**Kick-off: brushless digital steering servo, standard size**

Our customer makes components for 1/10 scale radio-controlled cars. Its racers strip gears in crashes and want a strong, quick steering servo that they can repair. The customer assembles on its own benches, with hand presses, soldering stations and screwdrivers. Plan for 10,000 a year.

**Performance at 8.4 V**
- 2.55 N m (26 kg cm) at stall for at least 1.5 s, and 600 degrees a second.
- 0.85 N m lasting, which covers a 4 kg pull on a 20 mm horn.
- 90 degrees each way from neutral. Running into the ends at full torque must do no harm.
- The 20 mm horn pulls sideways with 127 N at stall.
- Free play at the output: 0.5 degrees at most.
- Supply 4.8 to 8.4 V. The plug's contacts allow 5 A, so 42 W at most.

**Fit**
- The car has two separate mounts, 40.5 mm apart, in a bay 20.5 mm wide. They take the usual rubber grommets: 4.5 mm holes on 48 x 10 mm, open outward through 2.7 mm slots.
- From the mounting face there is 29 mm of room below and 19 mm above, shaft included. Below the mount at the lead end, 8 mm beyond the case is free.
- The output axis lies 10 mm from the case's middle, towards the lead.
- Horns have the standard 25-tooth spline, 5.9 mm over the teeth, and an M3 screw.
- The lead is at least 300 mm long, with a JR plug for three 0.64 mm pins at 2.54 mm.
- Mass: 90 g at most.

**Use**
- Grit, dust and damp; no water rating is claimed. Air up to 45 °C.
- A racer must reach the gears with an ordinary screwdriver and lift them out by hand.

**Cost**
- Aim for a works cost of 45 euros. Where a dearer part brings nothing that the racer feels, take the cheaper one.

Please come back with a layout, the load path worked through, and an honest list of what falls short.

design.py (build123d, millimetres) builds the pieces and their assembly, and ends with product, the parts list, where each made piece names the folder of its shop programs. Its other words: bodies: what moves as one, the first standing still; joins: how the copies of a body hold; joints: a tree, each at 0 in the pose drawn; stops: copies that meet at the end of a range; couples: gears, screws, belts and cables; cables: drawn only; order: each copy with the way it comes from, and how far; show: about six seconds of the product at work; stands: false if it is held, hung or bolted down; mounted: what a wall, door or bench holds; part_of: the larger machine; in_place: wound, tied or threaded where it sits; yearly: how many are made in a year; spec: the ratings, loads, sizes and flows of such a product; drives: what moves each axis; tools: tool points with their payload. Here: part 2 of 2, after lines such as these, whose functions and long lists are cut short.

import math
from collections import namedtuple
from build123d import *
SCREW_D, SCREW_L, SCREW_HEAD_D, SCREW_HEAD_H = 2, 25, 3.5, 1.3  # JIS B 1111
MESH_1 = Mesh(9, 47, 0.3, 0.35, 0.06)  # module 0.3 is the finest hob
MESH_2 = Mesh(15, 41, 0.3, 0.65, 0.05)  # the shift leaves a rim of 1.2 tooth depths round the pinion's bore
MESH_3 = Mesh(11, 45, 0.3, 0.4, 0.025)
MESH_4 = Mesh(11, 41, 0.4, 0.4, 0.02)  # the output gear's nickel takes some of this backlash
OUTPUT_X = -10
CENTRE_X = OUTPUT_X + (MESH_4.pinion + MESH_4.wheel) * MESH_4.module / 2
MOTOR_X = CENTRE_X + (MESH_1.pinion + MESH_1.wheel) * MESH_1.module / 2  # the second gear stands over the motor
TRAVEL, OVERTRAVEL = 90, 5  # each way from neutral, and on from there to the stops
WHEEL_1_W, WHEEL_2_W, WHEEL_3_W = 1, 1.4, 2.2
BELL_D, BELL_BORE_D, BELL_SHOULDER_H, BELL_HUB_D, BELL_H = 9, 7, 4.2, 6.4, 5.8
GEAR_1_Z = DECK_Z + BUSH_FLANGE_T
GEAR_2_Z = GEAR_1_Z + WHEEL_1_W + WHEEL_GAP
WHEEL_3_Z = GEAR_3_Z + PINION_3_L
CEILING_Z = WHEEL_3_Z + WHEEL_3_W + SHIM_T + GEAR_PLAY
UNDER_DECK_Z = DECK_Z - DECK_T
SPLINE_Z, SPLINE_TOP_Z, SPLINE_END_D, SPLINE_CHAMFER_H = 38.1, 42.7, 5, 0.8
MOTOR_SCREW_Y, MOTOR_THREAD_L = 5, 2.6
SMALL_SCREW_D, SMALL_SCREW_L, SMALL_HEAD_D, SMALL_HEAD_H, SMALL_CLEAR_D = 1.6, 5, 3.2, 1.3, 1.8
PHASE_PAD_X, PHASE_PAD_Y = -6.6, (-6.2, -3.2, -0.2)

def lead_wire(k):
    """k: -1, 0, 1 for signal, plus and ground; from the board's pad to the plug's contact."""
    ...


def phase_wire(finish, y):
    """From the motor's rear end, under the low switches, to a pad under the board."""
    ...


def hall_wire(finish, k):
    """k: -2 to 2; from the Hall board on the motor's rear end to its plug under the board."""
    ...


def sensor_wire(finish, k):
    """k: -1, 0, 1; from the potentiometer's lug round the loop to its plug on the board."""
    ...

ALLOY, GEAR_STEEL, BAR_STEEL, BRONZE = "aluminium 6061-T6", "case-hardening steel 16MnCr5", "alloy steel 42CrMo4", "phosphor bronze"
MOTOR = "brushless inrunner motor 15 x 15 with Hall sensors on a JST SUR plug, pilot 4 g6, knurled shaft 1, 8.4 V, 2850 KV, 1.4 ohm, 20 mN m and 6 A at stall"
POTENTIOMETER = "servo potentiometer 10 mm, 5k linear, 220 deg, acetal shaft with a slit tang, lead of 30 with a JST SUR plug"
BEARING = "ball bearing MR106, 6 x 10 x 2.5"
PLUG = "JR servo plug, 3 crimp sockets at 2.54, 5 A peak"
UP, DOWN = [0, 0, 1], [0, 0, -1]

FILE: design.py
def put(*copies, way=UP, travel=20):
    return {"put": list(copies), "from": way, "travel": travel}


def hinge(name, x, z):
    return {"name": name, "type": "hinge", "on": "case", "moves": name, "at": [x, 0, z], "axis": UP}


product = {
    "name": "Brushless digital steering servo, standard size, 26 kg cm",
    "yearly": 10000,
    "pieces": {
        "Top case": {"folder": "top_case", "material": ALLOY, "finish": "#1c1b20 anodised aluminium"},
        "Middle case": {"folder": "middle_case", "material": ALLOY, "finish": "#2389e0 anodised aluminium"},
        "Bottom cover": {"folder": "bottom_cover", "material": ALLOY, "finish": "#1c1b20 anodised aluminium"},
        "Output gear": {"folder": "output_gear", "material": GEAR_STEEL, "finish": "nickel"},
        "Third wheel": {"folder": "third_wheel", "material": GEAR_STEEL, "finish": "steel"},
        "Third pinion": {"folder": "third_pinion", "material": GEAR_STEEL, "finish": "steel"},
        "Second wheel": {"folder": "second_wheel", "material": GEAR_STEEL, "finish": "steel"},
        "Second pinion": {"folder": "second_pinion", "material": GEAR_STEEL, "finish": "steel"},
        "First wheel": {"folder": "first_wheel", "material": BAR_STEEL, "finish": "steel"},
        "First pinion": {"folder": "first_pinion", "material": GEAR_STEEL, "finish": "steel"},
        "Motor pinion": {"folder": "motor_pinion", "material": "brass C360", "finish": "brass"},
        "Pin bush": {"folder": "pin_bush", "material": BRONZE, "finish": "bronze"},
        "Control board": {"folder": "control_board", "material": "FR4", "finish": "green plastic"},
        "Grommet": {"folder": "grommet", "material": "rubber NBR", "finish": "black rubber"},
        "Insulating pad": {"folder": "insulating_pad", "material": "PET", "finish": "white plastic"},
        "Motor stator": {"bought": MOTOR, "material": "steel", "finish": "zinc steel", "grams": 12,
                         "threads": [{"male": False, "d": SMALL_SCREW_D, "pitch": 0.35, "from": [0, y, 0], "to": [0, y, -MOTOR_THREAD_L]} for y in (MOTOR_SCREW_Y, -MOTOR_SCREW_Y)]},
        "Motor rotor": {"bought": MOTOR, "material": "steel", "finish": "steel", "grams": 3.5},
        "Potentiometer body": {"bought": POTENTIOMETER, "material": "PBT-GF30", "finish": "black plastic", "grams": 1},
        "Potentiometer shaft": {"bought": POTENTIOMETER, "material": "acetal (POM)", "finish": "black plastic", "grams": 0.1},
        "Bearing inner ring": {"bought": BEARING, "material": "bearing steel 100Cr6", "finish": "steel", "grams": 0.2},
        "Bearing outer ring": {"bought": BEARING, "material": "bearing steel 100Cr6", "finish": "steel", "grams": 0.4},
        "Stop pin": {"bought": "hardened dowel pin 2.5 m6 x 5, steel", "material": "hardened steel, 60 HRC", "finish": "ground steel", "grams": 0.19},
        "Thrust shim": {"bought": "ptfe shim washer 2.7 x 5 x 0.3", "material": "ptfe", "finish": "white plastic", "grams": 0.01},
        "O-ring": {"bought": "ORING 6x0.8", "material": "rubber NBR", "finish": "black rubber"},
        "Case screw": {"bought": "pan head screw JIS B 1111 M2 x 25, cross recess", "material": "steel", "finish": "blackened steel", "grams": 0.6,
                       "threads": [{"male": True, "d": SCREW_D, "pitch": 0.4, "from": [0, 0, 0], "to": [0, 0, -SCREW_L]}]},
        "Deck screw": {"bought": "ISO7045 M1.6x5"},
        "Plug housing": {"bought": PLUG, "material": "PA6", "finish": "#22232a plastic", "grams": 0.3},
        "Plug contact": {"bought": PLUG, "material": "phosphor bronze", "finish": "gold", "grams": 0.08},
        "Packing tie": {"bought": "twist tie, plastic-coated wire, 1.2 x 0.8 x 75", "material": "PVC", "finish": "#22232a plastic", "grams": 0.15},
    },
    "bodies": {
        "case": [],
        "output": ["Output gear-1", "Stop pin-1", "Bearing outer ring-1", "Bearing inner ring-2", "Potentiometer shaft-1"],
        "third gear": ["Third wheel-1", "Third pinion-1", "Thrust shim-1"],
        "second gear": ["Second wheel-1", "Second pinion-1", "Thrust shim-2"],
        "first gear": ["First wheel-1", "First pinion-1"],
        "rotor": ["Motor rotor-1", "Motor pinion-1"],
    },
    "joins": [
        ["Pin bush-1", "Middle case-1", "press"], ["Pin bush-2", "Middle case-1", "press"],
        ["Pin bush-3", "Top case-1", "press"], ["Pin bush-4", "Top case-1", "press"],
        ["First pinion-1", "First wheel-1", "press"], ["Second pinion-1", "Second wheel-1", "press"], ["Third pinion-1", "Third wheel-1", "press"],
        ["Motor pinion-1", "Motor rotor-1", "press"],
        ["Stop pin-1", "Output gear-1", "glue"],  # anaerobic retaining compound, cured before greasing; the top case's ceiling keeps the pin captive
        ["Bearing outer ring-1", "Output gear-1", "press"], ["Bearing outer ring-2", "Top case-1", "press"],
        ["Insulating pad-1", "Bottom cover-1", "glue"],  # self-adhesive
    ],
    "joints": [
        {**hinge("output", OUTPUT_X, CEILING_Z), "range": [-TRAVEL, TRAVEL]},
        hinge("third gear", CENTRE_X, WHEEL_3_Z),
        hinge("second gear", MOTOR_X, GEAR_2_Z + BELL_H),
        hinge("first gear", CENTRE_X, GEAR_1_Z + WHEEL_1_W),
        hinge("rotor", MOTOR_X, UNDER_DECK_Z),
    ],
    "stops": [{"joint": "output", "at": end, "between": ["Stop pin-1", "Top case-1"]} for end in (-TRAVEL - OVERTRAVEL, TRAVEL + OVERTRAVEL)],
    "couples": [
        {"follows": "third gear", "drive": "output", "ratio": -MESH_4.wheel / MESH_4.pinion, "between": ["Third pinion-1", "Output gear-1"]},
        {"follows": "second gear", "drive": "third gear", "ratio": -MESH_3.wheel / MESH_3.pinion, "between": ["Second pinion-1", "Third wheel-1"]},
        {"follows": "first gear", "drive": "second gear", "ratio": -MESH_2.wheel / MESH_2.pinion, "between": ["First pinion-1", "Second wheel-1"]},
        {"follows": "rotor", "drive": "first gear", "ratio": -MESH_1.wheel / MESH_1.pinion, "between": ["Motor pinion-1", "First wheel-1"]},
    ],
    # At 8.4 V; the peak is the stall torque at the controller's limit of 5 A
    "drives": [{"joint": "output", "by": ["Motor stator-1", "Motor rotor-1"], "rated": 0.85, "peak": 2.55, "speed": 600, "brake": False}],
    "tools": [{"on": "Output gear-1", "at": [OUTPUT_X, 0, SPLINE_TOP_Z], "payload_kg": 4}],
    # Rails: VBAT, 4.8 to 8.4 V and 5 A at stall, from the receiver through the 22 AWG lead to J1; +3V3, 30 mA, from regulator U2.
    # Motor: gate drivers U3 to U5 and bridge Q1 to Q6, through J2 and three phase wires. Hall sensors: +3V3, ground and three inputs of U1 through socket J3.
    # Potentiometer: +3V3, ground and U1's converter through socket J4. Command pulse: the lead's signal wire to U1's timer.
    # Protection: U1 reads the current (shunt R1, amplifier U6, 0.5 V an ampere) and the heat (thermistor R2). It limits the current to 5 A, cuts back to 1.7 A after 2 s of stall, and further above 70 C.
    # There is no brake and no stop button: cutting the supply stops it.
    "cables": [
        *[lead_wire(k) for k in (-1, 0, 1)],
        *[phase_wire(f"{colour} plastic", y) for colour, y in zip(("red", "yellow", "blue"), PHASE_PAD_Y)],
        *[hall_wire(f"{colour} plastic", k) for k, colour in enumerate(("black", "green", "white", "grey", "red"), -2)],
        *[sensor_wire(f"{colour} plastic", k) for k, colour in enumerate(("black", "white", "red"), -1)],
    ],
    # Lubricant: 0.5 g of synthetic EP gear grease with MoS2, NLGI 1, on all teeth, pins, bushes, shims, bearings and the O-ring as they go in.
    "order": [
        put("Middle case-1"),
        put("Pin bush-1", "Pin bush-2"),
        {"group": "first gear", "steps": [put("First wheel-1"), put("First pinion-1")]},
        put("@first gear", way=[0, 1, 0]),  # its bore filled with grease
        {"group": "motor", "steps": [put("Motor stator-1", "Motor rotor-1"), put("Motor pinion-1")]},
        put("@motor", way=DOWN, travel=30),  # heat paste on the can
        put("Deck screw-1", "Deck screw-2"),
        {"group": "second gear", "steps": [put("Second wheel-1"), put("Second pinion-1"), put("Thrust shim-2", way=DOWN)]},
        put("@second gear"),  # grease holds the shim in the bell
        {"group": "output", "steps": [put("Output gear-1"), put("Stop pin-1"), put("Bearing inner ring-1", "Bearing outer ring-1", way=DOWN)]},
        put("@output"),  # at mid travel
        {"group": "third gear", "steps": [put("Third wheel-1"), put("Third pinion-1", way=DOWN), put("Thrust shim-1")]},
        put("@third gear"),  # its pin goes through the first gear; all four meshes are then greased
        {"group": "top", "steps": [put("Top case-1"), put("Pin bush-3", "Pin bush-4", way=DOWN), put("O-ring-1", way=DOWN),
                                   put("Bearing inner ring-2", "Bearing outer ring-2", way=DOWN)]},
        put("@top", travel=25),  # the shaft centres it, the tall spigot clocks it, and then the pins enter their bushes
        put("Potentiometer body-1", "Potentiometer shaft-1", way=DOWN, travel=35),  # set to neutral; the slot's lead-in turns the tang true
        put("Deck screw-3", "Deck screw-4", way=DOWN, travel=25),
        put("Control board-1", way=DOWN),  # with the lead soldered and the potentiometer plugged in beforehand
        put("Deck screw-5", "Deck screw-6", way=DOWN),  # then the Hall plug goes in, and the three phase wires are soldered to their open pads
        put("Grommet-1", way=DOWN),  # already on the lead
        {"group": "cover", "steps": [put("Bottom cover-1"), put("Insulating pad-1")]},
        put("@cover", way=DOWN),
        put("Case screw-1", "Case screw-2", "Case screw-3", "Case screw-4", way=DOWN, travel=30),
        put("Plug housing-1", "Plug contact-1", "Plug contact-2", "Plug contact-3"),  # comes crimped on the lead and goes in with it
        {"put": ["Packing tie-1"], "in_place": "wound"},
    ],
    "show": [
        {"move": {"output": TRAVEL}, "seconds": 1.2},
        {"move": {"output": -TRAVEL}, "seconds": 2},
        {"move": {"output": 30}, "seconds": 1.2},
        {"move": {"output": -30}, "seconds": 0.8},
        {"move": {"output": 0}, "seconds": 0.8},
    ],
    "stands": False,
    "mounted": ["Top case-1"],
    "part_of": "steering of a 1/10 scale car",
    "spec": {
        "grams": 75,
        "volts": 8.4,
        "watts": 42,
        "mates": [["Output gear-1", "M3"]],
        "loads": [{"joint": "output", "newton_metres": 2.55},
                  {"on": "Output gear-1", "newtons": 127, "way": [0, 1, 0], "at": [OUTPUT_X, 0, SPLINE_TOP_Z - 2]}],
    },
}
